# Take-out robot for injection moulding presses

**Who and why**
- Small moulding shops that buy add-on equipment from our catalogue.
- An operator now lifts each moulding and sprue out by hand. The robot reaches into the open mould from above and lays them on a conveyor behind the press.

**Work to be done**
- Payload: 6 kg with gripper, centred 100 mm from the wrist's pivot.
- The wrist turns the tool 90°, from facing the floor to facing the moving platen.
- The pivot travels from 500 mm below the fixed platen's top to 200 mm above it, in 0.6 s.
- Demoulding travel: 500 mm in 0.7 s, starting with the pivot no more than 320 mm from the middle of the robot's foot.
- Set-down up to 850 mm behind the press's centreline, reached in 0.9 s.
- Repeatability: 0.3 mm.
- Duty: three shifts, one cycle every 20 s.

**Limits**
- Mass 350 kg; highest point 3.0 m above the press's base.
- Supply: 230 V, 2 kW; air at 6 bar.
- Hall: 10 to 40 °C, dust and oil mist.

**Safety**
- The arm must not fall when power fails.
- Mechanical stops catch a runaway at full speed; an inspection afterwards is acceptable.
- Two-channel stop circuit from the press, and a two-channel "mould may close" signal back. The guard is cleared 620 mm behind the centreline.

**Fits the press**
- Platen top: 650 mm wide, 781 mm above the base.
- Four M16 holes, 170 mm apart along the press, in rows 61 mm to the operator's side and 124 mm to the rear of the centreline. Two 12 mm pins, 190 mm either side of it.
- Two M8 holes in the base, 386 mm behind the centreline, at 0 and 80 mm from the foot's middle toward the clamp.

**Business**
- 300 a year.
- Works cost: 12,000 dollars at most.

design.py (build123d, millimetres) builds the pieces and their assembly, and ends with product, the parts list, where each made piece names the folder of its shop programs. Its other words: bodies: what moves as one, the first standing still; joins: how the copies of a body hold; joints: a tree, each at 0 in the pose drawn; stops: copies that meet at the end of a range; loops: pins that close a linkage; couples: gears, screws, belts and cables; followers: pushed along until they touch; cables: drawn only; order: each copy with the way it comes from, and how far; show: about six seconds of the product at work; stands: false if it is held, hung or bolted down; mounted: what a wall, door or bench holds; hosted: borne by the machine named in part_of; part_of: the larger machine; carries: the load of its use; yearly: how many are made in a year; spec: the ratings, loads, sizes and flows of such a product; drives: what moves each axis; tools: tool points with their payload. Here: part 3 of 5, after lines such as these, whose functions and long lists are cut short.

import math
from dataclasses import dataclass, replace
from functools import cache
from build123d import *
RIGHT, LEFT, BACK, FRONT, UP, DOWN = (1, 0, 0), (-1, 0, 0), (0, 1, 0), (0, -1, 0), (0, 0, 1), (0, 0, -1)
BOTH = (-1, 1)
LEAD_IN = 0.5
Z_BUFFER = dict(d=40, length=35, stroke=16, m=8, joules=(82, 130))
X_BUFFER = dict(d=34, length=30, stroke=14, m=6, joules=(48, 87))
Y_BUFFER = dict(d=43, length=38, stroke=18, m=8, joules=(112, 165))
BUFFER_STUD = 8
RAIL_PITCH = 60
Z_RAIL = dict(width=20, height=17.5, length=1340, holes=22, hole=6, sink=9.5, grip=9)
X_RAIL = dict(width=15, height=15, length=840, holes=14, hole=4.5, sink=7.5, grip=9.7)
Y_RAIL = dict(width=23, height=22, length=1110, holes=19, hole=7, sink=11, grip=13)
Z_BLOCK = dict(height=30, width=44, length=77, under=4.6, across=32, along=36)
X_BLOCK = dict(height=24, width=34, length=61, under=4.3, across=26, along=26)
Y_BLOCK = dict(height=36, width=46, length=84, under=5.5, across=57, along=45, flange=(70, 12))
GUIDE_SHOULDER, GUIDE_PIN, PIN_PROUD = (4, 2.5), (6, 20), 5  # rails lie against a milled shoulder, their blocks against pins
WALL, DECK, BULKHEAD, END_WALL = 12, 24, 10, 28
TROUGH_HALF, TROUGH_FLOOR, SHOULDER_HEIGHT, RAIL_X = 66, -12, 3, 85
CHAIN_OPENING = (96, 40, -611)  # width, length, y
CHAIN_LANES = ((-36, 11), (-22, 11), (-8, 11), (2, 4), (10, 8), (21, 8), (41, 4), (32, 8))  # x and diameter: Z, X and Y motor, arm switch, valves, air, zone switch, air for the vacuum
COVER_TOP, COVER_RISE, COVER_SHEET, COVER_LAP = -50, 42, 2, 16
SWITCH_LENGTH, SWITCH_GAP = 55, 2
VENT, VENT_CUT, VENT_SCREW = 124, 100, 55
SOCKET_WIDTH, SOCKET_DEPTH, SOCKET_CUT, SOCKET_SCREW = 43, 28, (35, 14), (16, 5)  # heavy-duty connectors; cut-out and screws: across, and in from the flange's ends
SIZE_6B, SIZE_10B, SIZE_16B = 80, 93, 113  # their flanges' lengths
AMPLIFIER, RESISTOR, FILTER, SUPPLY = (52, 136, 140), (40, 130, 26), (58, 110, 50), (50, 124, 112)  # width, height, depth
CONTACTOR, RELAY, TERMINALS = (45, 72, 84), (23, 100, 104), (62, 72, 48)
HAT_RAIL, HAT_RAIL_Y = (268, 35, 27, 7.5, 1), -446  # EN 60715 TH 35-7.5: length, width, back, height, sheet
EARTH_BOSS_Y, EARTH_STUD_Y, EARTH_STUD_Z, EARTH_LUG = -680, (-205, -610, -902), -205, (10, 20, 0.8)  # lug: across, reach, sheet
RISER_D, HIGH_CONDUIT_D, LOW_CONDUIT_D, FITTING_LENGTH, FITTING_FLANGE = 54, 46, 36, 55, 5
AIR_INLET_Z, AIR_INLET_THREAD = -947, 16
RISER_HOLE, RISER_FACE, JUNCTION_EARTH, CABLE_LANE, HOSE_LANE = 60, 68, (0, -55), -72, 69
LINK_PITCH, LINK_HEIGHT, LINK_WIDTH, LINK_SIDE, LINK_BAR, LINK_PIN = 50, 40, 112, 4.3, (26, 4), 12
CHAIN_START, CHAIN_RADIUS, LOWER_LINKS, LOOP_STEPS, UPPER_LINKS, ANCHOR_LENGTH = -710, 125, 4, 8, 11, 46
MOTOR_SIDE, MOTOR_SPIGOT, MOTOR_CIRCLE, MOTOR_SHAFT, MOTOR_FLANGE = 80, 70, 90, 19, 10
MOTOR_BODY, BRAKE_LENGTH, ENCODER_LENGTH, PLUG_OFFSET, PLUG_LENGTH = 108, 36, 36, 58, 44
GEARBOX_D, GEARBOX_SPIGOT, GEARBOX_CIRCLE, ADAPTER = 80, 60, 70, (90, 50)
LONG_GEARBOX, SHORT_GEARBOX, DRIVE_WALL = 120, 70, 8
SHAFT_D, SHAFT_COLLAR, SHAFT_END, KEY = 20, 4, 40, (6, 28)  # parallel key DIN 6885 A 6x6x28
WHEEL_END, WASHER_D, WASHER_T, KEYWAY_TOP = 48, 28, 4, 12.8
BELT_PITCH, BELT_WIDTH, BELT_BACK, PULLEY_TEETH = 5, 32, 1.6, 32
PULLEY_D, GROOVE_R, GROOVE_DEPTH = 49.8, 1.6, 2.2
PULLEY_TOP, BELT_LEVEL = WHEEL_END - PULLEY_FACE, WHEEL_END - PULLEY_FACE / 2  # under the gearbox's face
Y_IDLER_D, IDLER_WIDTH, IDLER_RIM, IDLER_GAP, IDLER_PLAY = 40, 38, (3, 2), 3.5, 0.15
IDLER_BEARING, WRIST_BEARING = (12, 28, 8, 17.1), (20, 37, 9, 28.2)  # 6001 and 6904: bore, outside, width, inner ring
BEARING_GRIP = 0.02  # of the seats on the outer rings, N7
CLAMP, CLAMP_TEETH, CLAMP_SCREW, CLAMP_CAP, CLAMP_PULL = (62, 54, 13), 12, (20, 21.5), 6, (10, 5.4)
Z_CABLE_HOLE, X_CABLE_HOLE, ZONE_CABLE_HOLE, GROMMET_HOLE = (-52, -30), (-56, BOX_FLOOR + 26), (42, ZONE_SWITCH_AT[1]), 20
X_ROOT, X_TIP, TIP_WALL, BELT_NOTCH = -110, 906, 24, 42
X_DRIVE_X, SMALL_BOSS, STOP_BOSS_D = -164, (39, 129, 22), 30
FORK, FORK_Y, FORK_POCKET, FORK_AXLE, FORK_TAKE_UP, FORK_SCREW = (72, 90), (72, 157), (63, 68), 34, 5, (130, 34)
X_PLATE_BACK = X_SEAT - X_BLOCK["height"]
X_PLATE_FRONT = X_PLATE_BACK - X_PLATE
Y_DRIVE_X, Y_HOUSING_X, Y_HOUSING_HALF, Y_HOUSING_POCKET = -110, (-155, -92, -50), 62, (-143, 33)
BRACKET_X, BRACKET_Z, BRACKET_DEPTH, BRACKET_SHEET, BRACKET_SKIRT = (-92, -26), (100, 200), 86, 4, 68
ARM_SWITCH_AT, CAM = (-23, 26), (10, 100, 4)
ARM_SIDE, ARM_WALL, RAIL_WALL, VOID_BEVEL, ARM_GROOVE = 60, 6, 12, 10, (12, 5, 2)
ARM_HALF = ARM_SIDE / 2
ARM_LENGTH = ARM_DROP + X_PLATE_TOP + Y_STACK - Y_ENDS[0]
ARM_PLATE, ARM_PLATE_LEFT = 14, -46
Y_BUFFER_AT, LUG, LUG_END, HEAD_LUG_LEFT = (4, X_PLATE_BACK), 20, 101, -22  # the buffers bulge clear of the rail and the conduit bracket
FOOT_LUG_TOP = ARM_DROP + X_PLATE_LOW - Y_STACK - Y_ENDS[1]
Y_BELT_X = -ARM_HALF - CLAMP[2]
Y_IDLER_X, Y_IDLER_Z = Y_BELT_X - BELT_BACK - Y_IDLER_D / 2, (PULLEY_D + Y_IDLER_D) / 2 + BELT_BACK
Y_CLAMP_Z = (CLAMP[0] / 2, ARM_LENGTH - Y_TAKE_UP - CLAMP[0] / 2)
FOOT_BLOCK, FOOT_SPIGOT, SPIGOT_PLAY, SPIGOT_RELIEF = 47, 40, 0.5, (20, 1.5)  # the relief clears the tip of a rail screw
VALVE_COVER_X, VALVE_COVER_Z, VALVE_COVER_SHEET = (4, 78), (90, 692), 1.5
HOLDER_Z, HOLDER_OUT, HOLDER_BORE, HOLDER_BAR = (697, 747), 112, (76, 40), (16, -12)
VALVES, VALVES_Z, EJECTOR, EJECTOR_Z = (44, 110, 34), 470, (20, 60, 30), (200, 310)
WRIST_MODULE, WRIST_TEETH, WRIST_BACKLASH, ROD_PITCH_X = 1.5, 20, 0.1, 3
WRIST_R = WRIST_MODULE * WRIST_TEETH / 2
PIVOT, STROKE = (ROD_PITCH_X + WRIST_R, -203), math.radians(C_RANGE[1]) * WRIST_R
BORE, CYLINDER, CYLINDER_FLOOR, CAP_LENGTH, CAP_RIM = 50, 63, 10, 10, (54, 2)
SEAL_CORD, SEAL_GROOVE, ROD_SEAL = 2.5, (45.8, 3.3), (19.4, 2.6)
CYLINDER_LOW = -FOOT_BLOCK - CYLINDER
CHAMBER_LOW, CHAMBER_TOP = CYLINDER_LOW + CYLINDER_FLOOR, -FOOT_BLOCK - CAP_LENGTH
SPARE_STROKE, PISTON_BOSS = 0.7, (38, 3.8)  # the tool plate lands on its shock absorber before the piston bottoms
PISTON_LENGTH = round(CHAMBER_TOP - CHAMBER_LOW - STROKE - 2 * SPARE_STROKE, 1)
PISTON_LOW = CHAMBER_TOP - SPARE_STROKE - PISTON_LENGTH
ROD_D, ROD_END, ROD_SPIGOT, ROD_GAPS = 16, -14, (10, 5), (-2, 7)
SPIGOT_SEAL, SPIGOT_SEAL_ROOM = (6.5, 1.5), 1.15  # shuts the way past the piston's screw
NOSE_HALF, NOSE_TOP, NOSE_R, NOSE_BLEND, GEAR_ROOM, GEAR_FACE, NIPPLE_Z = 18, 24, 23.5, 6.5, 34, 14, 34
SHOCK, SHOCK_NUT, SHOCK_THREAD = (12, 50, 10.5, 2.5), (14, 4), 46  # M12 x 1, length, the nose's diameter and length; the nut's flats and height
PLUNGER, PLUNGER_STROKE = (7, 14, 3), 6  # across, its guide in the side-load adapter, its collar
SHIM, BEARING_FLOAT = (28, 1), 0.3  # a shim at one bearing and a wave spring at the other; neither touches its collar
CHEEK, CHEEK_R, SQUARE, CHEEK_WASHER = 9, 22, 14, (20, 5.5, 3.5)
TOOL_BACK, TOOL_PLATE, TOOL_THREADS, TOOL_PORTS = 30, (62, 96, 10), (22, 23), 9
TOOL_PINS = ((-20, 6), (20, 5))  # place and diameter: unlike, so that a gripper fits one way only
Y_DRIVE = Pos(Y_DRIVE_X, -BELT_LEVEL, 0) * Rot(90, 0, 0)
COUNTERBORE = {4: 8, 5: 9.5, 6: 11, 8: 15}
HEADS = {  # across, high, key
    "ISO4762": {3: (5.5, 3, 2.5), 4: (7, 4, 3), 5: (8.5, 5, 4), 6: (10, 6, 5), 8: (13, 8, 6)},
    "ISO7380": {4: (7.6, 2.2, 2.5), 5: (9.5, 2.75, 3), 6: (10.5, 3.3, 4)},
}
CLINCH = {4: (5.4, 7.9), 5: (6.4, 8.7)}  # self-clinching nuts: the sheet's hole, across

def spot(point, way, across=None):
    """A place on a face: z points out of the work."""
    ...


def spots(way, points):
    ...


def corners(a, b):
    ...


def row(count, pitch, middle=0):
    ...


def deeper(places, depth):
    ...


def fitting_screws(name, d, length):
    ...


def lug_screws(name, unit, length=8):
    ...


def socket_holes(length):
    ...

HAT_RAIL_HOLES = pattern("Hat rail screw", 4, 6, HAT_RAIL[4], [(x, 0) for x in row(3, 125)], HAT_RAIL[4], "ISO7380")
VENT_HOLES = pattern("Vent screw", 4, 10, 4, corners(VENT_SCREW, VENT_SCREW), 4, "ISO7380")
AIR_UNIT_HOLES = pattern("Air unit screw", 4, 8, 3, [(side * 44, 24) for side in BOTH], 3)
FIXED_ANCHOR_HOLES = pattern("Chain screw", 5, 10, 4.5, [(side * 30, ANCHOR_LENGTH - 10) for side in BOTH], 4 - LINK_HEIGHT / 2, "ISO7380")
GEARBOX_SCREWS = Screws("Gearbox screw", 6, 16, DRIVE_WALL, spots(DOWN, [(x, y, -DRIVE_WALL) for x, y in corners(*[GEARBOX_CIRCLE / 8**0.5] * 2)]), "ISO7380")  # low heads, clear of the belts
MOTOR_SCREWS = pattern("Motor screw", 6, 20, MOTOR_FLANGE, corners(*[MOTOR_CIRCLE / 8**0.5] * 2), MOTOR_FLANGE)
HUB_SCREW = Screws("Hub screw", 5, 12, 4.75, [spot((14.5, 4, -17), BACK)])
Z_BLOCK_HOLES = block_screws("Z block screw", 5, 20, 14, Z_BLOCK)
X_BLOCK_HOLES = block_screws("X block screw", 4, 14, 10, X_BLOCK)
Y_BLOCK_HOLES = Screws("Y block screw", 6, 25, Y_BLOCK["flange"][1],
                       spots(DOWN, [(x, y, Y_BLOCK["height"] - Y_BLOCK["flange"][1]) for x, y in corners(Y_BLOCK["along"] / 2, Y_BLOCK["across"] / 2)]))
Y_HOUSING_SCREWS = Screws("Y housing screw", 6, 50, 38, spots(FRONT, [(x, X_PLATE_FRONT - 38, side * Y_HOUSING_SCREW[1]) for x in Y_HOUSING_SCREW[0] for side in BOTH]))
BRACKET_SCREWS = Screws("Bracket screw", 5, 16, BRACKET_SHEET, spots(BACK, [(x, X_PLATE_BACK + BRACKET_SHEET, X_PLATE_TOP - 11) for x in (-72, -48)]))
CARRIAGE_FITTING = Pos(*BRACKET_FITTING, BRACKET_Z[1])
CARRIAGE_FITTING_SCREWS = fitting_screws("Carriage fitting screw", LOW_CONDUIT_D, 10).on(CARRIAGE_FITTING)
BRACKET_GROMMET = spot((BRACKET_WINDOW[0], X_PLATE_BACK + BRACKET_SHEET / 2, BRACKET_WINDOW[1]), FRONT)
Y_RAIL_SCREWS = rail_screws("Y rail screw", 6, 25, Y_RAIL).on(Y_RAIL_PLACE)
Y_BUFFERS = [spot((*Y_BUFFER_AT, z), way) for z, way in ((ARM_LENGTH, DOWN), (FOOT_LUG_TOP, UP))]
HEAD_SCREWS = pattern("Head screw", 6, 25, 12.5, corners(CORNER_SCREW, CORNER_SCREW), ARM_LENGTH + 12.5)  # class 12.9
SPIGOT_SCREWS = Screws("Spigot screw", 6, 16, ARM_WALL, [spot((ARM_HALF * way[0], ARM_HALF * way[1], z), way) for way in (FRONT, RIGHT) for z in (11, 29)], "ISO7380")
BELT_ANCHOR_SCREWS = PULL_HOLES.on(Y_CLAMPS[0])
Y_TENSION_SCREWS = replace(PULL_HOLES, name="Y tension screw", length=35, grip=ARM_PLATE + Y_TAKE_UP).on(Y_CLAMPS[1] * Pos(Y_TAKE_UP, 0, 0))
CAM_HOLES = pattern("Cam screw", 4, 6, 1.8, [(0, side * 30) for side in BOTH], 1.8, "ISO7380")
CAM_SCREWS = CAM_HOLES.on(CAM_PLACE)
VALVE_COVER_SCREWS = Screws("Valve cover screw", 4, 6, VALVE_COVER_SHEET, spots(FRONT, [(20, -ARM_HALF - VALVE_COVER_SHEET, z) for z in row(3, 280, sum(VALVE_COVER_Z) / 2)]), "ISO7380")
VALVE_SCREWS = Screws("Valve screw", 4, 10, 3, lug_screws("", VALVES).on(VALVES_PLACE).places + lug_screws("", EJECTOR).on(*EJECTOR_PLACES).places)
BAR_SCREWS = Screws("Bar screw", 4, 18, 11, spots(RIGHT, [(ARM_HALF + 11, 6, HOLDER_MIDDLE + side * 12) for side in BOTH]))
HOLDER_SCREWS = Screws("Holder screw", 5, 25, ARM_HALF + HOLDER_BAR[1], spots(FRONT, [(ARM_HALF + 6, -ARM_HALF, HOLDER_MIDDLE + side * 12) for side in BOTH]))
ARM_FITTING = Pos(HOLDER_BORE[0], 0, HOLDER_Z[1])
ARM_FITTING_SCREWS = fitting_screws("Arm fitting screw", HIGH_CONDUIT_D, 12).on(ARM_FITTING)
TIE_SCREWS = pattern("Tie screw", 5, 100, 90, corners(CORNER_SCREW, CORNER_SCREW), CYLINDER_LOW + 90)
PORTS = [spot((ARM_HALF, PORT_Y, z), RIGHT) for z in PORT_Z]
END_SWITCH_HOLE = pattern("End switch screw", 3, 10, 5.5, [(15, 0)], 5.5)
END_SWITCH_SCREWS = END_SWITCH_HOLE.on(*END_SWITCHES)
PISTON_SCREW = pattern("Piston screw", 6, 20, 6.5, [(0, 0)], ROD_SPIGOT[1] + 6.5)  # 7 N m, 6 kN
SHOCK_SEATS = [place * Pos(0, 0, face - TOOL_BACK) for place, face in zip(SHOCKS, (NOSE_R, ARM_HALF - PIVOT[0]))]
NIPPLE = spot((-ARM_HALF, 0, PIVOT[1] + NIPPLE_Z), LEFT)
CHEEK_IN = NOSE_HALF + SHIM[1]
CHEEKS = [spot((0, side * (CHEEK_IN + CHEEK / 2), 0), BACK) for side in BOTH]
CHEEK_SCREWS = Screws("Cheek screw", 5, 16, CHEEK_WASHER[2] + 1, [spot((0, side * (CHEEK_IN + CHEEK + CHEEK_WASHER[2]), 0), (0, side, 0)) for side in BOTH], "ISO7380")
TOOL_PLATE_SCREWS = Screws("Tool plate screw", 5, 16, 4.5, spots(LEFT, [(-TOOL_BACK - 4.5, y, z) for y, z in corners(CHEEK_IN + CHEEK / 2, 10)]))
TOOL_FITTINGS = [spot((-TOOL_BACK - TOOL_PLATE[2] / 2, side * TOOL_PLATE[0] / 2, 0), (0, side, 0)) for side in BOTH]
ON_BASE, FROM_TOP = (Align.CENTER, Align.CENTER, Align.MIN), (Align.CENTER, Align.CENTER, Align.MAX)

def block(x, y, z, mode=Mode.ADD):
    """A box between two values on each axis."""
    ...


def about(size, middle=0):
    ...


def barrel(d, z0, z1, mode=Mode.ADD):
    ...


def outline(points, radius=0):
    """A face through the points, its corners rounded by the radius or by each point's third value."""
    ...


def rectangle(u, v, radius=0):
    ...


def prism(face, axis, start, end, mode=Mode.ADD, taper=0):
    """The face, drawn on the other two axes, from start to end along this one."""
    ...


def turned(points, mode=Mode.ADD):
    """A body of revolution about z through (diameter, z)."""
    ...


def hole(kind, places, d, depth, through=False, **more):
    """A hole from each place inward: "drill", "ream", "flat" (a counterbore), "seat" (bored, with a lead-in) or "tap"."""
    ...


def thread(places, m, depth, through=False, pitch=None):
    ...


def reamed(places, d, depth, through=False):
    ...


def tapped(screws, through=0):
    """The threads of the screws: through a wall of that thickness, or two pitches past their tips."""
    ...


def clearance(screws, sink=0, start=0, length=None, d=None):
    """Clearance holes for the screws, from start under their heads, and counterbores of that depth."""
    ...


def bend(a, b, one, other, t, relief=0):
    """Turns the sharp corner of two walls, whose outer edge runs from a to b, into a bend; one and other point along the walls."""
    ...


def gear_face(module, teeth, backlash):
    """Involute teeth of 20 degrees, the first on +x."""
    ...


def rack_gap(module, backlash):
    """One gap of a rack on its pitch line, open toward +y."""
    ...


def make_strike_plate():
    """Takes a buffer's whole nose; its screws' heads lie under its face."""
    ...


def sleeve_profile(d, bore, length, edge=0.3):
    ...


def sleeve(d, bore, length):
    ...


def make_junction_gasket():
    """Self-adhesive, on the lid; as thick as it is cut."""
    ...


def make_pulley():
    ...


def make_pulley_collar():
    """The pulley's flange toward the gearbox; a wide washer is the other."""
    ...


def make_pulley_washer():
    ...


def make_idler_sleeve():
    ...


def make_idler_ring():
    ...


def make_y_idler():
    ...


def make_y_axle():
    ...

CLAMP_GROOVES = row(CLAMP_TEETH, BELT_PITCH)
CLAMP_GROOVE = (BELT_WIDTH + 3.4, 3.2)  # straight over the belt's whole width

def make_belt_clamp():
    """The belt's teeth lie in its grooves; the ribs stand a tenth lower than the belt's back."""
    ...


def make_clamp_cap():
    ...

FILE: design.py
def make_y_housing():
    """Carries the gearbox and the outer ends of the two roller axles."""
    (left, step, right), half, (pocket, room), wall = Y_HOUSING_X, Y_HOUSING_HALF, Y_HOUSING_POCKET, DRIVE_WALL - BELT_LEVEL
    with BuildPart() as housing:
        prism(rectangle((left, right), about(2 * half), 6), "y", -BELT_LEVEL, X_PLATE_FRONT)
        inside = [(step, half + 1, 0), (step, room, 4), (pocket, room, 10.5), (pocket, -room, 10.5), (step, -room, 4), (step, -half - 1, 0), (right + 1, -half - 1, 0), (right + 1, half + 1, 0)]
        prism(outline(inside), "y", wall, X_PLATE_FRONT, Mode.SUBTRACT)
        hole("seat", [Y_DRIVE], GEARBOX_SPIGOT, DRIVE_WALL, True)
        clearance(GEARBOX_SCREWS.on(Y_DRIVE))
        clearance(Y_HOUSING_SCREWS, X_PLATE_FRONT + BELT_LEVEL - Y_HOUSING_SCREWS.grip)
        reamed([spot((Y_IDLER_X, wall, side * Y_IDLER_Z), BACK) for side in BOTH], IDLER_BEARING[0], DRIVE_WALL, True)
    return housing.part


def make_conduit_bracket():
    t, (left, right), (low, top), front = BRACKET_SHEET, BRACKET_X, BRACKET_Z, X_PLATE_BACK
    back, gap = front + BRACKET_DEPTH, 2.5 * BRACKET_SHEET
    with BuildPart() as bracket:
        block((left, right), (front, back), (top - t, top))
        block((left + gap, right), (front, front + t), (low, top))
        block((left + gap, right), (back - t, back), (top - BRACKET_SKIRT, top))
        block((left, left + t), (front + gap, back - gap), (top - BRACKET_SKIRT, top))
        bend((left + gap, front, top), (right, front, top), BACK, DOWN, t)
        bend((left + gap, back, top), (right, back, top), FRONT, DOWN, t)
        bend((left, front + gap, top), (left, back - gap, top), RIGHT, DOWN, t, gap)
        hole("drill", [CARRIAGE_FITTING], LOW_CONDUIT_D - 6, t, True)
        hole("drill", deeper([BRACKET_GROMMET], -t / 2), GROMMET_HOLE, t, True)
        clearance(BRACKET_SCREWS)
        tapped(CARRIAGE_FITTING_SCREWS, t)
    return bracket.part


# ---------------------------------------------------------------- arm and wrist

def arm_void(play=0):
    """With play it is the foot's spigot, which its screws draw against the front and the right wall."""
    side, front, back, large, small = ARM_HALF - ARM_WALL, ARM_WALL - ARM_HALF, ARM_HALF - RAIL_WALL - play, VOID_BEVEL + 2 * play, VOID_BEVEL / 2 + 2 * play
    right = [(side - large, front), (side, front + large), (side, back - small), (side - small, back)]
    return outline(right + [(play - x, y) for x, y in right[::-1]], 2)


RAIL_PAD = (-Y_RAIL["width"] / 2 - GUIDE_SHOULDER[0], Y_RAIL["width"] / 2 + 1)


def arm_face():
    """As extruded, with a pad from which the rail's seat and shoulder are milled."""
    place, width, depth = ARM_GROOVE
    with BuildSketch() as face:
        RectangleRounded(ARM_SIDE, ARM_SIDE, 3)
        add(rectangle(RAIL_PAD, about(2 * GUIDE_SHOULDER[1], ARM_HALF), 1))
        for turn in (0, 90, -90):
            with Locations(*[Rot(0, 0, turn) * Pos(side * place, -ARM_HALF) for side in BOTH]):
                RectangleRounded(width, 2 * depth, 1, mode=Mode.SUBTRACT)
        add(arm_void(), mode=Mode.SUBTRACT)
    return face.sketch.face()


def make_arm():
    with BuildPart() as arm:
        prism(arm_face(), "z", 0, ARM_LENGTH)
        block((-Y_RAIL["width"] / 2, RAIL_PAD[1]), (ARM_HALF, ARM_HALF + GUIDE_SHOULDER[1]), (0, ARM_LENGTH), Mode.SUBTRACT)
        tapped(Y_RAIL_SCREWS, RAIL_WALL)
        for screws in (HEAD_SCREWS, CAM_SCREWS, VALVE_COVER_SCREWS):
            tapped(screws)
        for screws in (VALVE_SCREWS, BAR_SCREWS):
            tapped(screws, ARM_WALL)
        clearance(SPIGOT_SCREWS, length=ARM_WALL)
    return arm.part


def make_arm_head():
    """Reaches over the belt's clamp, and back to carry the buffer that catches the arm."""
    with BuildPart() as head:
        points = [(ARM_PLATE_LEFT, -ARM_HALF), (ARM_HALF, -ARM_HALF), (ARM_HALF, LUG_END), (HEAD_LUG_LEFT, LUG_END), (HEAD_LUG_LEFT, ARM_HALF, 8.5), (ARM_PLATE_LEFT, ARM_HALF)]
        prism(outline(points, 3), "z", ARM_LENGTH, ARM_LENGTH + LUG)
        clearance(HEAD_SCREWS, LUG - HEAD_SCREWS.grip)
        clearance(Y_TENSION_SCREWS, LUG - ARM_PLATE, length=ARM_PLATE)
        thread(Y_BUFFERS[:1], Y_BUFFER["m"], BUFFER_STUD + 2)
    return head.part


def arm_square():
    return rectangle(about(ARM_SIDE), about(ARM_SIDE), 3)


def make_arm_foot():
    with BuildPart() as foot:
        prism(rectangle((ARM_PLATE_LEFT, ARM_HALF), about(ARM_SIDE), 3), "z", -ARM_PLATE, 0)
        prism(arm_square(), "z", -FOOT_BLOCK, -ARM_PLATE)
        prism(rectangle(about(ARM_SIDE), (-ARM_HALF, LUG_END), 3), "z", FOOT_LUG_TOP - LUG, FOOT_LUG_TOP)
        block((-ARM_HALF, 0), (0, ARM_HALF), (FOOT_LUG_TOP, -ARM_PLATE))  # no cutter reaches this corner between plate and lug
        prism(arm_void(SPIGOT_PLAY), "z", 0, FOOT_SPIGOT)
        with Locations((0, ARM_HALF - RAIL_WALL + SPIGOT_RELIEF[0] / 2 - SPIGOT_RELIEF[1])):
            barrel(SPIGOT_RELIEF[0], 0, FOOT_SPIGOT, Mode.SUBTRACT)
        clearance(TIE_SCREWS, -CYLINDER_LOW - TIE_SCREWS.grip, length=TIE_SCREWS.grip - CYLINDER)
        clearance(BELT_ANCHOR_SCREWS)
        tapped(SPIGOT_SCREWS)
        thread(Y_BUFFERS[1:], Y_BUFFER["m"], BUFFER_STUD + 2)
    return foot.part


def make_switch_cam():
    with BuildPart() as cam:
        prism(rectangle(about(CAM[0] + 2), about(CAM[1]), 2), "z", 0, CAM[2])
        clearance(CAM_HOLES, CAM[2] - CAM_HOLES.grip)
    return cam.part


def make_valve_cover():
    t, (lap, right), (low, top) = VALVE_COVER_SHEET, VALVE_COVER_X, VALVE_COVER_Z
    out = ARM_HALF + t
    with BuildPart() as cover:
        block((right - t, right), about(2 * out), VALVE_COVER_Z)
        for side, start in ((-1, lap), (1, ARM_HALF + 1)):
            block((start, right), (side * ARM_HALF, side * out), VALVE_COVER_Z)
            bend((right, side * out, low), (right, side * out, top), LEFT, (0, -side, 0), t)
        clearance(VALVE_COVER_SCREWS)
    return cover.part


def make_holder_bar():
    with BuildPart() as bar:
        right, front, back = ARM_HALF + HOLDER_BAR[0], HOLDER_BAR[1], ARM_HALF - 8
        prism(outline([(ARM_HALF, front), (right, front, 7), (right, back), (ARM_HALF, back)], 1), "z", *HOLDER_Z)
        clearance(BAR_SCREWS, HOLDER_BAR[0] - BAR_SCREWS.grip)
        tapped(HOLDER_SCREWS)
    return bar.part


def make_conduit_holder():
    near, step = ARM_HALF + 0.5, ARM_HALF + HOLDER_BAR[0] + 0.5
    with BuildPart() as holder:
        points = [(near, -ARM_HALF), (HOLDER_OUT, -ARM_HALF), (HOLDER_OUT, ARM_HALF), (step, ARM_HALF), (step, HOLDER_BAR[1], 6.5), (near, HOLDER_BAR[1])]
        prism(outline(points, 2), "z", *HOLDER_Z)
        hole("seat", [ARM_FITTING], HOLDER_BORE[1], HOLDER_Z[1] - HOLDER_Z[0], True, fit=False)
        clearance(HOLDER_SCREWS)
        tapped(ARM_FITTING_SCREWS)
    return holder.part


def make_cylinder():
    top = Pos(0, 0, -FOOT_BLOCK)
    with BuildPart() as cylinder:
        prism(arm_square(), "z", CYLINDER_LOW, -FOOT_BLOCK)
        hole("seat", [top], CAP_RIM[0] + 0.2, CAP_RIM[1], fit=False)
        hole("seat", deeper([top], CAP_RIM[1]), BORE, CYLINDER - CYLINDER_FLOOR - CAP_RIM[1])
        hole("seat", [spot((0, 0, CYLINDER_LOW), DOWN)], *ROD_SEAL, fit=False)
        reamed([Pos(0, 0, CHAMBER_LOW)], ROD_D, CYLINDER_FLOOR - ROD_SEAL[1], True)
        for side in BOTH:
            block(about(ARM_GROOVE[1], side * ARM_GROOVE[0]), (-ARM_HALF, ARM_GROOVE[2] - ARM_HALF), (CYLINDER_LOW, -FOOT_BLOCK), Mode.SUBTRACT)
        clearance(TIE_SCREWS, start=TIE_SCREWS.grip - CYLINDER)
        thread(PORTS, 5, 5.5)
        hole("drill", PORTS, 3, 11, True)
        tapped(END_SWITCH_SCREWS)
    return cylinder.part


def seal_groove(middle):
    low, top = about(SEAL_GROOVE[1], middle)
    return [(SEAL_GROOVE[0], low), (SEAL_GROOVE[0], top)]


CAP_SEAL_Z, PISTON_SEAL_Z = 4, PISTON_LENGTH / 2
CAP_D, PISTON_D, ROD_RUNNING = BORE - 0.08, BORE - 0.2, ROD_D - 0.06  # with room for the hard anodising
CAP_PROFILE = [(0, 0), (CAP_D - 2 * LEAD_IN, 0), (CAP_D, LEAD_IN), (CAP_D, CAP_LENGTH - CAP_RIM[1]), (CAP_RIM[0], CAP_LENGTH - CAP_RIM[1]), (CAP_RIM[0], CAP_LENGTH), (0, CAP_LENGTH)]
PISTON_PROFILE = [(0, 0), (PISTON_BOSS[0], 0), (PISTON_BOSS[0], PISTON_BOSS[1]), (PISTON_D - 2 * LEAD_IN, PISTON_BOSS[1]), (PISTON_D, PISTON_BOSS[1] + LEAD_IN)]
PISTON_PROFILE += [(d, PISTON_LENGTH - z) for d, z in PISTON_PROFILE[::-1]]


def groove(middle):
    low, top = seal_groove(middle)
    turned([low, (BORE + 1, low[1]), (BORE + 1, top[1]), top], Mode.SUBTRACT)


def make_cylinder_cap():
    with BuildPart() as cap:
        turned(CAP_PROFILE)
        groove(CAP_SEAL_Z)
    return cap.part


def make_piston():
    with BuildPart() as piston:
        turned(PISTON_PROFILE)
        groove(PISTON_SEAL_Z)
        hole("seat", [spot((0, 0, 0), DOWN)], *ROD_SPIGOT)
        clearance(PISTON_SCREW, PISTON_LENGTH - ROD_SPIGOT[1] - PISTON_SCREW.grip)
    return piston.part


ROD_LENGTH, ROD_TOP = PISTON_LOW - PIVOT[1] - ROD_END, ROD_SPIGOT[1] - SPIGOT_SEAL_ROOM
ROD_PITCH = math.pi * WRIST_MODULE
ROD_GAP_Z = [PIVOT[1] - PISTON_LOW + k * ROD_PITCH for k in range(ROD_GAPS[0], ROD_GAPS[1] + 1)]
ROD_FLAT_TOP = ROD_GAP_Z[-1] + ROD_PITCH
ROD_PROFILE = [(0, -ROD_LENGTH), (ROD_RUNNING - 2 * LEAD_IN, -ROD_LENGTH), (ROD_RUNNING, LEAD_IN - ROD_LENGTH), (ROD_RUNNING, -1), (ROD_RUNNING - 1, 0),
               (ROD_SPIGOT[0] - 0.02, 0), (ROD_SPIGOT[0] - 0.02, ROD_TOP - 0.3), (ROD_SPIGOT[0] - 0.6, ROD_TOP), (0, ROD_TOP)]


def make_rack_rod():
    """From its shoulder under the piston; the teeth face the pivot."""
    with BuildPart() as rod:
        turned(ROD_PROFILE)
        block((ROD_PITCH_X + WRIST_MODULE, ROD_D), about(ROD_D), (-ROD_LENGTH, ROD_FLAT_TOP), Mode.SUBTRACT)
        for z in ROD_GAP_Z:
            extrude(Plane((ROD_PITCH_X, 0, z), x_dir=UP, z_dir=BACK) * rack_gap(WRIST_MODULE, WRIST_BACKLASH), ROD_D, both=True, mode=Mode.SUBTRACT)
        thread([Pos(0, 0, ROD_TOP)], PISTON_SCREW.m, 14.5)
    return rod.part


def make_wrist_housing():
    """Its nose is round about the pivot, so that the tool plate swings under it."""
    x, z = PIVOT
    with BuildPart() as housing:
        prism(arm_square(), "z", z + NOSE_TOP, CYLINDER_LOW)
        with BuildSketch() as nose:
            add(outline([(-ARM_HALF, z + NOSE_TOP), (-ARM_HALF, z - NOSE_R, 1), (x, z - NOSE_R), (ARM_HALF, z), (ARM_HALF, z + NOSE_TOP)]))
            with Locations(PIVOT):
                Circle(NOSE_R)
            fillet(nose.vertices().sort_by_distance((ARM_HALF, z + NOSE_R - NOSE_BLEND, 0))[0], NOSE_BLEND)
        prism(nose.sketch.face(), "y", -NOSE_HALF, NOSE_HALF)
        seats = [spot((x, side * NOSE_HALF, z), (0, side, 0)) for side in BOTH]
        hole("seat", seats, WRIST_BEARING[1] - BEARING_GRIP, WRIST_BEARING[2])
        with Locations(seats[0]):
            barrel(GEAR_ROOM, 0, -2 * NOSE_HALF, Mode.SUBTRACT)
        reamed([Pos(0, 0, CYLINDER_LOW)], ROD_D, CYLINDER_LOW - z + NOSE_R, True)
        tapped(TIE_SCREWS)
        thread(SHOCK_SEATS, SHOCK[0], SHOCK_THREAD, pitch=1)
        thread([NIPPLE], 6, 7)
        hole("drill", [NIPPLE], 3, ARM_HALF - ROD_D / 2 + 1, True)
    return housing.part


JOURNAL_D, SQUARE_END = WRIST_BEARING[0] - 0.01, CHEEK_IN + CHEEK - 1
COLLAR = (24, NOSE_HALF - WRIST_BEARING[2] - BEARING_FLOAT)
WRIST_SHAFT_PROFILE = [(0, SQUARE_END), (JOURNAL_D - 2, SQUARE_END), (JOURNAL_D - 1, SQUARE_END - LEAD_IN), (JOURNAL_D - 1, CHEEK_IN), (JOURNAL_D, CHEEK_IN - LEAD_IN), (JOURNAL_D, COLLAR[1]),
                       COLLAR, (COLLAR[0], GEAR_FACE / 2), (2 * (WRIST_R + WRIST_MODULE), GEAR_FACE / 2)]
WRIST_SHAFT_PROFILE += [(d, -z) for d, z in WRIST_SHAFT_PROFILE[::-1]]
WRIST_SHAFT_PLACE = Rot(90, 0, 0)

def make_wrist_shaft():
    """The cheeks are screwed against the squares' shoulders, so that no clamping force passes through the balls."""
    with BuildPart() as shaft:
        turned(WRIST_SHAFT_PROFILE)
        barrel(2 * GEAR_ROOM, *about(GEAR_FACE), Mode.SUBTRACT)
        prism(gear_face(WRIST_MODULE, WRIST_TEETH, WRIST_BACKLASH), "z", *about(GEAR_FACE))
        flats = Face(rectangle(about(GEAR_ROOM), about(GEAR_ROOM)).outer_wire(), [rectangle(about(SQUARE - 0.03), about(SQUARE - 0.03)).outer_wire()])
        for side in BOTH:
            prism(flats, "z", side * CHEEK_IN, side * (SQUARE_END + 1), Mode.SUBTRACT)
        tapped(CHEEK_SCREWS.on(WRIST_SHAFT_PLACE.inverse()))
    return shaft.part


def make_cheek():
    with BuildPart() as cheek:
        with BuildSketch(Plane.XY.offset(-CHEEK / 2)):
            Circle(CHEEK_R)
            Rectangle(TOOL_BACK, 2 * CHEEK_R, align=(Align.MAX, Align.CENTER))
            Rectangle(SQUARE, SQUARE, mode=Mode.SUBTRACT)
        extrude(amount=CHEEK)
        tapped(replace(TOOL_PLATE_SCREWS, places=TOOL_PLATE_SCREWS.places[:2]).on(CHEEKS[0].inverse()))
    return cheek.part


def make_cheek_washer():
    return sleeve(*CHEEK_WASHER)


def make_tool_plate():
    """The tool face: four M6, a 6 H7 and a 5 H7 pin hole, and two vacuum ports."""
    width, height, t = TOOL_PLATE
    face = -TOOL_BACK - t
    with BuildPart() as plate:
        prism(rectangle(about(width), about(height), 4), "x", face, -TOOL_BACK)
        clearance(TOOL_PLATE_SCREWS, t - TOOL_PLATE_SCREWS.grip)
        thread(spots(LEFT, [(face, y, z) for y, z in corners(*TOOL_THREADS)]), 6, t, True)
        for z, d in TOOL_PINS:
            reamed([spot((face, 0, z), LEFT)], d, t, True)
        hole("drill", spots(LEFT, [(face, side * TOOL_PORTS, 0) for side in BOTH]), 4, t / 2)
        thread(TOOL_FITTINGS, 5, 6)
        hole("drill", TOOL_FITTINGS, 3, width / 2 - TOOL_PORTS)
    return plate.part


# ---------------------------------------------------------------- standard parts

@cache
def standard_screw(standard, m, length):
    tip = min(0.12 * m, 0.6)
    shank = [(0, -length), (m - 2 * tip, -length), (m, tip - length), (m, 0)]
    with BuildPart() as screw:
        if standard == "ISO4017":
            turned([*shank, (0, 0)])
            with BuildSketch():
                RegularPolygon(0.75 * m, 6, major_radius=False)
            extrude(amount=0.625 * m)
        else:
            across, high, key = HEADS[standard][m]
            crown = [(across, 0.9 * high), (0.9 * across, high)] if standard == "ISO4762" else [(across, 0.15 * high), (0.9 * across, 0.4 * high), (0.42 * across, high)]
            turned([*shank, (across, 0), *crown, (0, high)])
            with BuildSketch(Plane.XY.offset(high)):
                RegularPolygon(key / 2, 6, major_radius=False)
            extrude(amount=-0.55 * high, mode=Mode.SUBTRACT)
    return screw.part


def fitted(link, screws):
    return [link * place * standard_screw(screws.standard, screws.m, screws.length) for place in screws.places]


def ring(outside, bore, low, top):
    with BuildPart() as part:
        turned([(bore, low), (outside, low), (outside, top), (bore, top)])
    return part.part


def make_nut():
    """ISO 7040 M5."""
    with BuildPart() as nut:
        with BuildSketch():
            RegularPolygon(4, 6, major_radius=False)
        extrude(amount=4.7)
        turned([(0, 4.7), (7.5, 4.7), (6.4, 6.2), (0, 6.2)])
        barrel(5, 0, 6.2, Mode.SUBTRACT)
    return nut.part


def thin_nut(m, flats, height):
    with BuildPart() as nut:
        with BuildSketch():
            RegularPolygon(flats / 2, 6, major_radius=False)
            Circle(m / 2, mode=Mode.SUBTRACT)
        extrude(amount=height)
    return nut.part


def clinch_nut(m):
    shank, across = CLINCH[m]
    with BuildPart() as nut:
        turned([(m, -0.9), (shank, -0.9), (shank, 0), (across, 0), (across, 2), (m, 2)])
    return nut.part


def make_earth_stud():
    """Self-clinching, M5x10: its head is flush with the sheet."""
    with BuildPart() as stud:
        turned([(0, 0), (5, 0), (5, 9.4), (3.8, 10), (0, 10)])
    return stud.part


def make_earth_lug():
    across, reach, t = EARTH_LUG
    with BuildPart() as lug:
        barrel(across, 0, t)
        block((0, reach), about(4), (0, t))
        prism(rectangle(about(4.5), (0, 4.5), 2), "x", across, reach)
        barrel(5.3, 0, t, Mode.SUBTRACT)
    return lug.part


def dowel_pin(d, length):
    """ISO 2338."""
    with BuildPart() as pin:
        turned(sleeve_profile(d, 0, length, 0.1 * d))
    return pin.part


def o_ring(bore, cord):
    with BuildPart() as seal:
        Torus((bore + cord) / 2, cord / 2)
    return seal.part


def inner_ring(bearing):
    return ring(bearing[3], bearing[0], 0, bearing[2])


def outer_ring(bearing):
    return ring(bearing[1], bearing[3] + 0.2, 0, bearing[2])


def make_key():
    with BuildPart() as key:
        with BuildSketch(Plane.YZ.offset(KEYWAY_TOP - 0.3)):
            with Locations((0, -(SHAFT_COLLAR + SHAFT_END) / 2)):
                SlotOverall(KEY[1], KEY[0], rotation=90)
        extrude(amount=-KEY[0])
    return key.part


def elastomer_buffer(sizes):
    d, length, m = sizes["d"], sizes["length"], sizes["m"]
    with BuildPart() as buffer:
        turned([(0, -BUFFER_STUD), (m, -BUFFER_STUD), (m, 0), (d - 8, 0), (d, 6), (d, length - 6), (d - 8, length), (0, length)])
    return buffer.part


def sheet_grommet(sheet, barbed=False):
    """For a thick sheet, a tapered barb takes the place of the second lip."""
    d, bore, face = GROMMET_HOLE, 13, sheet / 2
    lip = [(d, face), (d + 5, face), (d + 5, face + 2), (bore, face + 2)]
    barb = [(d, face), (d + 1.6, face), (d - 0.5, face + 3), (bore, face + 3)]
    with BuildPart() as grommet:
        turned(lip + [(across, -z) for across, z in (barb if barbed else lip)[::-1]])
    return grommet.part


# ---------------------------------------------------------------- bought units

def make_riser_grommet():
    """From the face that its flange lies on; a sixth of its wall is squeezed in the bore."""
    tight = RISER_HOLE + 1.2
    with BuildPart() as grommet:
        turned([(RISER_D, 3), (RISER_FACE - 2, 3), (RISER_FACE - 2, 0), (tight, 0), (tight, -6), (RISER_HOLE - 1, -8), (RISER_D, -8)])
    return grommet.part


def make_cable_entry():
    """A rubber frame whose lips hold the deck, and whose floor grips the cables."""
    width, length, _ = CHAIN_OPENING
    with BuildPart() as entry:
        prism(rectangle(about(width), about(length), 12), "z", -DECK, TROUGH_FLOOR)
        for z in (-DECK - 2, TROUGH_FLOOR):
            prism(rectangle(about(width + 6), about(length + 6), 15), "z", z, z + 2)
        prism(rectangle(about(width - 6), about(length - 6), 9), "z", 1 - DECK, 0, Mode.SUBTRACT)
        for x, d in CHAIN_LANES:
            hole("drill", [Pos(x, 0, 1 - DECK)], d + 0.5, 3, True)
    return entry.part


def rail_face(rail, play=0):
    half, height = rail["width"] / 2 + play, rail["height"] + play
    waist, groove_low, groove_top = half - 0.11 * rail["width"], 0.36 * rail["height"] + play, 0.72 * rail["height"] - play
    right = [(half, -1 if play else 0), (half, groove_low), (waist, groove_low + 1.5), (waist, groove_top - 1.5), (half, groove_top), (half, height - 1), (half - 1, height)]
    return outline(right + [(-y, z) for y, z in right[::-1]])


def guide_rail(rail):
    places = [Pos(x, 0, rail["height"]) for x in row(rail["holes"], RAIL_PITCH)]
    with BuildPart() as part:
        prism(rail_face(rail), "x", *about(rail["length"]))
        hole("drill", places, rail["hole"], rail["height"], True)
        hole("flat", places, rail["sink"], rail["height"] - rail["grip"])
    return part.part


def guide_block(sizes, rail, screws):
    """With a wiper cap at each end; its balls stay undrawn."""
    steel = about(sizes["length"] - 22)
    with BuildPart() as part:
        block(steel, about(sizes["width"]), (sizes["under"], sizes["height"]))
        prism(rectangle(about(sizes["width"] - 1), (sizes["under"], sizes["height"] - 0.6), 2), "x", *about(sizes["length"]))
        if "flange" in sizes:
            block(steel, about(sizes["flange"][0]), (sizes["height"] - sizes["flange"][1], sizes["height"]))
            clearance(screws)
        else:
            hole("flat", deeper(screws.places, screws.grip), screws.m, screws.length - screws.grip + 1)
        prism(rail_face(rail, 0.03), "x", *about(sizes["length"]), Mode.SUBTRACT)
    return part.part


def octagon(side=MOTOR_SIDE):
    half, cut = side / 2, 24
    quarter = [(half, cut - half), (half, half - cut), (half - cut, half), (cut - half, half)]
    return outline(quarter + [(-x, -y) for x, y in quarter], 3)


ROTOR = (40, 22, 88)  # across, from, to


def make_stator():
    with BuildPart() as stator:
        prism(rectangle(about(MOTOR_SIDE), about(MOTOR_SIDE), 5), "z", 0, MOTOR_FLANGE)
        prism(octagon(), "z", MOTOR_FLANGE, MOTOR_BODY)
        barrel(MOTOR_SPIGOT - 0.03, -3, 0)
        for z in (ROTOR[1], ROTOR[2]):
            extrude(Plane.XY.offset(z) * Face(rectangle(about(100), about(100)).outer_wire(), [octagon(MOTOR_SIDE - 1.6).outer_wire()]), 1, mode=Mode.SUBTRACT)
        barrel(MOTOR_SHAFT + 0.06, -3, MOTOR_BODY, Mode.SUBTRACT)
        barrel(ROTOR[0] + 1, ROTOR[1] - 0.05, ROTOR[2] + 0.05, Mode.SUBTRACT)
        clearance(MOTOR_SCREWS)
    return stator.part


def rotor(tail):
    d, low, top = ROTOR
    with BuildPart() as part:
        turned([(0, -35), (MOTOR_SHAFT - 1, -35), (MOTOR_SHAFT, -34.5), (MOTOR_SHAFT, low), (d, low), (d, top), (MOTOR_SHAFT, top), (MOTOR_SHAFT, MOTOR_BODY + tail),
                (9, MOTOR_BODY + tail), (9, MOTOR_BODY + tail + 16), (0, MOTOR_BODY + tail + 16)])
    return part.part


def make_brake():
    with BuildPart() as brake:
        prism(octagon(), "z", 0, BRAKE_LENGTH)
        barrel(MOTOR_SHAFT + 1, 0, BRAKE_LENGTH, Mode.SUBTRACT)
    return brake.part


def make_encoder():
    """The motor's rear cap, with its angled socket."""
    with BuildPart() as cap:
        prism(octagon(), "z", 0, ENCODER_LENGTH)
        chamfer(cap.faces().sort_by(Axis.Z)[-1].edges(), 2)
        barrel(MOTOR_SHAFT + 2, 0, 18, Mode.SUBTRACT)
        prism(rectangle((MOTOR_SIDE / 2 - 1, PLUG_OFFSET + 12), (6, 30), 5), "y", -12, 12)
        with Locations((PLUG_OFFSET, 0)):
            with Locations((0, 0, -10)):
                Cylinder(8.5, 18, align=ON_BASE)
    return cap.part


def make_motor_plug():
    with BuildPart() as plug:
        turned([(17, 0), (23, 0), (23, -18), (20, -19), (20, 8 - PLUG_LENGTH), (14, -PLUG_LENGTH), (0, -PLUG_LENGTH), (0, -11), (17, -11)])
    return plug.part


CARRIER = (56, 30, 50)  # across; from and to, under the adapter


def gearbox_housing(length):
    side, height = ADAPTER
    top = length + height
    with BuildPart() as housing:
        turned([(0, -3), (GEARBOX_SPIGOT - 1, -3), (GEARBOX_SPIGOT - 0.03, -2.5), (GEARBOX_SPIGOT - 0.03, 0), (GEARBOX_D - 2, 0), (GEARBOX_D, 1), (GEARBOX_D, length), (0, length)])
        prism(rectangle(about(side), about(side), 5), "z", length, top)
        turned([(0, -3), (25.06, -3), (25.06, length - CARRIER[2] - 0.05), (CARRIER[0] + 8, length - CARRIER[2] - 0.05), (CARRIER[0] + 8, length - CARRIER[1] + 0.05), (24, length - CARRIER[1] + 0.05),
                (24, length), (44, length), (44, top - 4), (MOTOR_SPIGOT, top - 4), (MOTOR_SPIGOT, top), (0, top)], Mode.SUBTRACT)
        hole("flat", deeper(HUB_SCREW.on(Pos(0, 0, top)).places, -side / 2), COUNTERBORE[5], side / 2)
        hole("flat", deeper(GEARBOX_SCREWS.places, DRIVE_WALL), 6, 11)
        hole("flat", [Pos(0, 0, top) * place for place in deeper(MOTOR_SCREWS.places, MOTOR_FLANGE)], 6, 13)
    return housing.part


def gearbox_output(length):
    """Shaft and planet carrier; the planets stay undrawn."""
    low, top, d = length - CARRIER[2], length - CARRIER[1], SHAFT_D - 0.02
    with BuildPart() as output:
        turned([(6, -SHAFT_END), (d - 1, -SHAFT_END), (d, LEAD_IN - SHAFT_END), (d, -SHAFT_COLLAR), (25, -SHAFT_COLLAR), (25, low), (CARRIER[0], low), (CARRIER[0], top),
                (15, top), (15, low + 5), (0, low + 5), (0, 16 - SHAFT_END), (6, 16 - SHAFT_END)])
        add(make_key(), mode=Mode.SUBTRACT)
    return output.part


def make_sun():
    """From the motor's face: the clamping hub and the sun's shaft."""
    under = ADAPTER[1] + CARRIER[2] - 6
    with BuildPart() as sun:
        turned([(MOTOR_SHAFT, -8), (40, -8), (40, -40), (20, -44), (20, -ADAPTER[1] - CARRIER[1] + 2), (14, -ADAPTER[1] - CARRIER[1] + 2), (14, -under), (0, -under), (0, -36), (MOTOR_SHAFT, -36)])
        block((0, 21), about(1.5), (-26, -8), Mode.SUBTRACT)
        clearance(HUB_SCREW, 16)
        tapped(HUB_SCREW, 20)
    return sun.part


def make_x_belt():
    with BuildPart() as belt:
        with BuildSketch():
            ends = ((0, 0), (X_TIP + FORK_AXLE - X_DRIVE_X, 0))
            middle = Vector(ends[1]) / 2
            SlotCenterPoint(middle, ends[0], PULLEY_D + 2 * BELT_BACK)
            SlotCenterPoint(middle, ends[0], PULLEY_D, mode=Mode.SUBTRACT)
        extrude(amount=BELT_WIDTH / 2, both=True)
    return belt.part


def make_y_belt_run():
    """The belt where it lies along the arm, with the teeth that the clamps hold."""
    with BuildPart() as run:
        block((Y_BELT_X - BELT_BACK, Y_BELT_X), about(BELT_WIDTH), (1, Y_CLAMP_Z[1] + CLAMP[0] / 2 - 1))
        for z in (end + step for end in Y_CLAMP_Z for step in CLAMP_GROOVES):
            block((Y_BELT_X, Y_BELT_X + GROOVE_DEPTH - 0.1), about(BELT_WIDTH), about(CLAMP_GROOVE[1] - 0.1, z))
    return run.part


def make_y_belt_loop():
    """The same belt where the rollers lead it round the pulley."""
    r = PULLEY_D / 2
    with BuildPart() as loop:
        with BuildSketch(Plane.XZ):
            for side in BOTH:
                with Locations((Y_IDLER_X, side * Y_IDLER_Z)):
                    Circle(Y_IDLER_D / 2 + BELT_BACK)
                    Circle(Y_IDLER_D / 2, mode=Mode.SUBTRACT)
            add(rectangle((Y_IDLER_X, Y_BELT_X - BELT_BACK), about(2 * Y_IDLER_Z - 4)), mode=Mode.INTERSECT)
            add((Pos(Y_DRIVE_X, 0) * (Face(Wire.make_circle(r + BELT_BACK), [Wire.make_circle(r)]) & rectangle((-2 * r, 0), about(4 * r))).face()))
            for side in BOTH:
                add(rectangle((Y_DRIVE_X, Y_IDLER_X), sorted((side * r, side * (r + BELT_BACK)))))
        extrude(amount=BELT_WIDTH / 2, both=True)
    return loop.part


def link_half(y, way, inner):
    """A pair of side plates round the pin at y, reaching that way: the outer ones have the eyes, the inner ones the pins."""
    r = LINK_HEIGHT / 2
    out = LINK_WIDTH / 2 - inner * (LINK_SIDE + 0.3)
    disc = Pos(y, 0) * Face(Wire.make_circle(r))
    plate = (disc + rectangle(sorted((y, y + way * 38)), (-r, r))) - Pos(y + way * LINK_PITCH, 0) * Face(Wire.make_circle(r + 0.4))
    for side in BOTH:
        prism(plate.face(), "x", side * out, side * (out - LINK_SIDE))
        pin = Pos(y, 0) * Face(Wire.make_circle(LINK_PIN / 2 + 0.1 * (not inner)))
        prism(pin, "x", side * (out - LINK_SIDE), side * (LINK_WIDTH / 2 - 0.5 * inner), Mode.ADD if inner else Mode.SUBTRACT)


def make_link():
    inside = LINK_WIDTH / 2 - 2 * LINK_SIDE - 0.3
    with BuildPart() as link:
        link_half(0, -1, False)
        link_half(-LINK_PITCH, 1, True)
        for side in BOTH:
            block((side * inside, side * LINK_WIDTH / 2), about(8, -LINK_PITCH / 2), about(LINK_HEIGHT))
            block(about(2 * inside), about(LINK_BAR[0], -LINK_PITCH / 2), (side * LINK_HEIGHT / 2, side * (LINK_HEIGHT / 2 - LINK_BAR[1])))
    return link.part


def chain_anchor(inner):
    with BuildPart() as anchor:
        link_half(0, 1, inner)
        block(about(LINK_WIDTH), (23, ANCHOR_LENGTH), (-LINK_HEIGHT / 2 - 0.5, 4 - LINK_HEIGHT / 2))
        clearance(FIXED_ANCHOR_HOLES)
    return anchor.part


def conduit_fitting(d):
    with BuildPart() as fitting:
        prism(rectangle(about(d + 12), about(d + 12), 5), "z", 0, FITTING_FLANGE)
        turned([(0, FITTING_FLANGE), (d + 7, FITTING_FLANGE), (d + 7, FITTING_LENGTH - 14), (d + 9, FITTING_LENGTH - 13), (d + 9, FITTING_LENGTH - 3), (d + 5, FITTING_LENGTH), (0, FITTING_LENGTH)])
        barrel(d - 6.6, -3, 0)  # a collar lines the hole under it
        turned([(0, -3), (d - 9, -3), (d - 9, 15), (d + 0.5, 15), (d + 0.5, FITTING_LENGTH), (0, FITTING_LENGTH)], Mode.SUBTRACT)
        clearance(fitting_screws("", d, 8))
    return fitting.part


def vent(fan):
    with BuildPart() as part:
        prism(rectangle(about(VENT), about(VENT), 4), "z", 0, 8)
        prism(rectangle(about(VENT_CUT - 1), about(VENT_CUT - 1), 8), "z", -42 if fan else -10, 0)
        block(about(90), about(90), (-42, 3), Mode.SUBTRACT)
        for y in row(9, 10.2):
            prism(outline([(y - 4.2, 8), (y + 0.8, 8), (y + 4.2, 3), (y - 0.8, 3)]), "x", -45, 45, Mode.SUBTRACT)
        if fan:
            block(about(90), about(90), (-42, -16))
            barrel(86, -42, -16, Mode.SUBTRACT)
            barrel(36, -42, -18)
            with Locations((0, 0, -30)):
                with PolarLocations(30.5, 7):
                    Box(27, 20, 1.5, rotation=(35, 0, 0))
        clearance(VENT_HOLES)
        hole("flat", deeper(VENT_HOLES.places, -4), 8.5, 4)
    return part.part


AIR_BODY = 38  # the service unit's axis, off the cover
AIR_PORTS, AIR_MODULE = [spot((side * 48, 0, AIR_BODY), (-side, 0, 0)) for side in BOTH], (48, 80)
AIR_STEP, BRANCH_TOP = AIR_MODULE[1] - AIR_MODULE[0], 18
AIR_NIPPLE, AIR_END = Pos(AIR_STEP, 0, 0) * AIR_PORTS[1], AIR_MODULE[1] + 2 * AIR_STEP  # the next module's thread, and the end of the last one


def make_air_unit():
    """Filter and regulator on a wall bracket, with its gauge and knob."""
    with BuildPart() as unit:
        prism(rectangle(about(104), (12, 34), 3), "z", 0, 3)
        block(about(30), (8, 22), (0, AIR_BODY))
        prism(rectangle(about(50), about(50, AIR_BODY), 5), "y", -20, 22)
        with Locations(Pos(0, 0, AIR_BODY) * Rot(-90, 0, 0)):
            add(Solid.revolve(Plane.XZ * outline([(0, -112), (5, -112), (5, -98), (16, -92), (19, -84), (19, -20), (21, -20), (21, 30), (20, 30), (19, 66), (15, 72), (0, 72)]), 360, Axis.Z))
        with Locations(Pos(0, 0, AIR_BODY) * Rot(0, 90, 0)):
            Cylinder(9, 2 * AIR_MODULE[0])
            Cylinder(6, 2 * AIR_MODULE[0] + 20)
        barrel(14, AIR_BODY, AIR_BODY + 32)
        barrel(40, AIR_BODY + 32, AIR_BODY + 50)
        clearance(AIR_UNIT_HOLES)
    return unit.part


def make_pressure_switch():
    with BuildPart() as switch:
        prism(rectangle(AIR_MODULE, about(36, AIR_BODY), 3), "y", -16, 66)
        hole("flat", AIR_PORTS[1:], 12, 12)
    return switch.part


def make_hand_valve():
    """Ahead of the filter, with its knob on top."""
    with BuildPart() as valve:
        prism(rectangle([-x for x in AIR_MODULE[::-1]], about(36, AIR_BODY), 3), "y", -16, BRANCH_TOP)
        with Locations(spot((-sum(AIR_MODULE) / 2, BRANCH_TOP, AIR_BODY), BACK)):
            Cylinder(11, 14, align=ON_BASE)
        hole("flat", AIR_PORTS[:1], 12, 12)
    return valve.part


def air_joint():
    """A module screws onto the one before it, and carries the next."""
    with Locations(*deeper([AIR_NIPPLE], 10)):
        Cylinder(6, 12, align=ON_BASE)
    hole("flat", AIR_PORTS[1:], 12, 12)


def make_air_branch():
    """Its outlet on top feeds the vacuum generators, which a stop doesn't vent."""
    with BuildPart() as branch:
        prism(rectangle(AIR_MODULE, about(36, AIR_BODY), 3), "y", -16, BRANCH_TOP)
        air_joint()
    return branch.part


def make_exhaust_valve():
    """Its coil on top, its silencer beneath"""
    with BuildPart() as valve:
        prism(rectangle(AIR_MODULE, about(36, AIR_BODY), 3), "y", -16, 52)
        with Locations(spot((sum(AIR_MODULE) / 2, -16, AIR_BODY), FRONT)):
            Cylinder(8, 26, align=ON_BASE)
        air_joint()
    return valve.part


def socket(length, lid=False):
    width, depth = SOCKET_WIDTH, SOCKET_DEPTH
    with BuildPart() as part:
        prism(rectangle(about(width), about(length), 4), "z", 0, 4)
        prism(rectangle(about(width), about(length - 20), 5), "z", 0, depth)
        block(about(SOCKET_CUT[0] - 2), about(length - 2 * SOCKET_CUT[1] - 2), (-12, 0))
        for side in BOTH:
            block((side * width / 2, side * (width / 2 + 2)), about(length - 36), (10, depth + 8))
        if lid:
            prism(rectangle(about(width), about(length - 16), 5), "z", depth, depth + 9, taper=12)
        clearance(socket_holes(length))
    return part.part


HOOD = 62


def hood(length):
    with BuildPart() as part:
        prism(rectangle(about(SOCKET_WIDTH - 0.2), about(length - 20), 5), "z", SOCKET_DEPTH, SOCKET_DEPTH + HOOD)
        fillet(part.faces().sort_by(Axis.Z)[-1].edges(), 4)
        with Locations(spot((0, 10 - length / 2, SOCKET_DEPTH + HOOD - 22), FRONT)):
            Cylinder(15, 22, align=ON_BASE)
    return part.part


def unit_case(sizes, back, terminals, fins):
    """A case with terminal blocks on its front and perhaps cooling slots."""
    width, height, depth = sizes
    prism(rectangle(about(width), about(height), 2), "z", back, depth - 10)
    for y in row(terminals, height / terminals):
        block(about(width - 8), about(0.7 * height / terminals, y), (depth - 10, depth))
    for x in row(fins, 7):
        block(about(3.5, x), about(height), (back + 8, 0.35 * depth), Mode.SUBTRACT)


def cabinet_unit(sizes, terminals, fins=0):
    """With a screw lug at each end."""
    with BuildPart() as unit:
        unit_case(sizes, 0, terminals, fins)
        prism(rectangle(about(min(sizes[0], 20)), about(sizes[1] + 26), 3), "z", 0, 3)
        clearance(lug_screws("", sizes))
    return unit.part


def rail_unit(sizes, terminals, fins=0):
    """Its foot hooks behind the hat rail's edges."""
    _, width, _, height, t = HAT_RAIL
    with BuildPart() as unit:
        unit_case(sizes, 4, terminals, fins)
        block(about(sizes[0]), about(width), (height - t, height), Mode.SUBTRACT)
        block(about(sizes[0]), about(width - 1.6), (0, height), Mode.SUBTRACT)
    return unit.part


def make_hat_rail():
    length, width, back, height, t = HAT_RAIL
    right = [(back / 2, 0), (back / 2, height - t), (width / 2, height - t), (width / 2, height), (back / 2 - t, height), (back / 2 - t, t)]
    with BuildPart() as rail:
        prism(outline(right + [(-y, z) for y, z in right[::-1]]), "x", *about(length))
        clearance(HAT_RAIL_HOLES)
    return rail.part


def make_proximity_switch():
    """From its sensing face."""
    with BuildPart() as switch:
        turned([(0, 0), (11, 0), (12, -0.5), (12, 4 - SWITCH_LENGTH), (7, -SWITCH_LENGTH), (0, -SWITCH_LENGTH)])
    return switch.part


def make_end_switch():
    with BuildPart() as switch:
        prism(rectangle((-4, 20), about(8), 1), "z", 0, END_SWITCH_HOLE.grip)
        clearance(END_SWITCH_HOLE)
    return switch.part


def make_shock_absorber():
    """From its stop face; its piston and return spring stay undrawn."""
    (d, length, nose, flats), (plunger, guide, collar) = SHOCK, PLUNGER
    floor = -guide - PLUNGER_STROKE - collar
    with BuildPart() as shock:
        turned([(plunger + 0.06, 0), (nose, 0), (nose, -flats), (d, -flats), (d, LEAD_IN - length), (d - 2 * LEAD_IN, -length), (0, -length), (0, floor), (plunger + 2, floor),
                (plunger + 2, -guide), (plunger + 0.06, -guide)])
        for side in BOTH:
            block(about(d), (side * 4.5, side * d / 2), (-flats, 0), Mode.SUBTRACT)
    return shock.part


def make_plunger():
    """From its tip."""
    d, guide, collar = PLUNGER
    neck = -guide - PLUNGER_STROKE
    with BuildPart() as plunger:
        turned([(0, 0), (d, 0), (d, neck), (d + 1.8, neck), (d + 1.8, neck - collar), (0, neck - collar)])
        fillet(plunger.faces().sort_by(Axis.Z)[-1].edges(), 2)
    return plunger.part


def make_grease_nipple():
    with BuildPart() as nipple:
        with BuildSketch():
            RegularPolygon(3.5, 6, major_radius=False)
        extrude(amount=3)
        turned([(0, -5), (6, -5), (6, 3), (4.5, 4), (4.5, 6), (6.5, 7.5), (5, 10), (0, 10)])
    return nipple.part


FITTING_HEIGHT, AIR_INLET_LENGTHS = 18, (24, 14)


def make_air_inlet():
    outside, inside = AIR_INLET_LENGTHS
    with BuildPart() as inlet:
        turned([(10, -inside), (AIR_INLET_THREAD, -inside), (AIR_INLET_THREAD, 0), (24, 0), (24, outside), (16, outside), (16, 6), (8, 6), (8, -2), (10, -2)])
    return inlet.part


def air_fitting(throttle):
    with BuildPart() as fitting:
        turned([(2, -4), (5, -4), (5, 0), (9, 0), (9, FITTING_HEIGHT - 3), (8, FITTING_HEIGHT - 3), (8, FITTING_HEIGHT), (4, FITTING_HEIGHT), (4, 5), (2, 5)])
        if throttle:
            with Locations(spot((0, 3.5, 8), BACK)):
                Cylinder(2.5, 5, align=ON_BASE)
    return fitting.part


if __name__ == "__main__":
    z_buffer, x_buffer, y_buffer = elastomer_buffer(Z_BUFFER), elastomer_buffer(X_BUFFER), elastomer_buffer(Y_BUFFER)
    switch, grommet, key, pulley, clamp = make_proximity_switch(), sheet_grommet(COVER_SHEET), make_key(), make_pulley(), make_belt_clamp()
    pulley_collar, pulley_washer, shock, riser_grommet = make_pulley_collar(), make_pulley_washer(), make_shock_absorber(), make_riser_grommet()
    switch_nut, shock_nut, tension_nut = thin_nut(12, 18, 6), thin_nut(SHOCK[0], *SHOCK_NUT), thin_nut(5, 8, 2.5)
    clinch_4, clinch_5, earth_stud, earth_lug = clinch_nut(4), clinch_nut(5), make_earth_stud(), make_earth_lug()
    stator, plain_rotor, encoder, plug, sun = make_stator(), rotor(0), make_encoder(), make_motor_plug(), make_sun()
    long_housing, long_output = gearbox_housing(LONG_GEARBOX), gearbox_output(LONG_GEARBOX)
    z_rail, x_rail, link, nut = guide_rail(Z_RAIL), guide_rail(X_RAIL), make_link(), make_nut()
    z_block, x_block, y_block = guide_block(Z_BLOCK, Z_RAIL, Z_BLOCK_HOLES), guide_block(X_BLOCK, X_RAIL, X_BLOCK_HOLES), guide_block(Y_BLOCK, Y_RAIL, Y_BLOCK_HOLES)
    covered_socket, strike_plate, junction_gasket, plunger, guide_pin = socket(SIZE_6B, True), make_strike_plate(), make_junction_gasket(), make_plunger(), dowel_pin(*GUIDE_PIN)
    amplifier, contactor, ejector = cabinet_unit(AMPLIFIER, 5, 5), rail_unit(CONTACTOR, 3), cabinet_unit(EJECTOR, 2)
    high_fitting, low_fitting, throttle, tool_fitting = conduit_fitting(HIGH_CONDUIT_D), conduit_fitting(LOW_CONDUIT_D), air_fitting(True), air_fitting(False)
    y_idler, y_axle, idler_sleeve, idler_ring, cap, cheek = make_y_idler(), make_y_axle(), make_idler_sleeve(), make_idler_ring(), make_clamp_cap(), make_cheek()
    idler_inner, idler_outer, wrist_inner, wrist_outer = inner_ring(IDLER_BEARING), outer_ring(IDLER_BEARING), inner_ring(WRIST_BEARING), outer_ring(WRIST_BEARING)
    platen_washer, screen_washer, cheek_washer = ring(30, 17, 0, 3), ring(10, 5.3, 0, 1), make_cheek_washer()
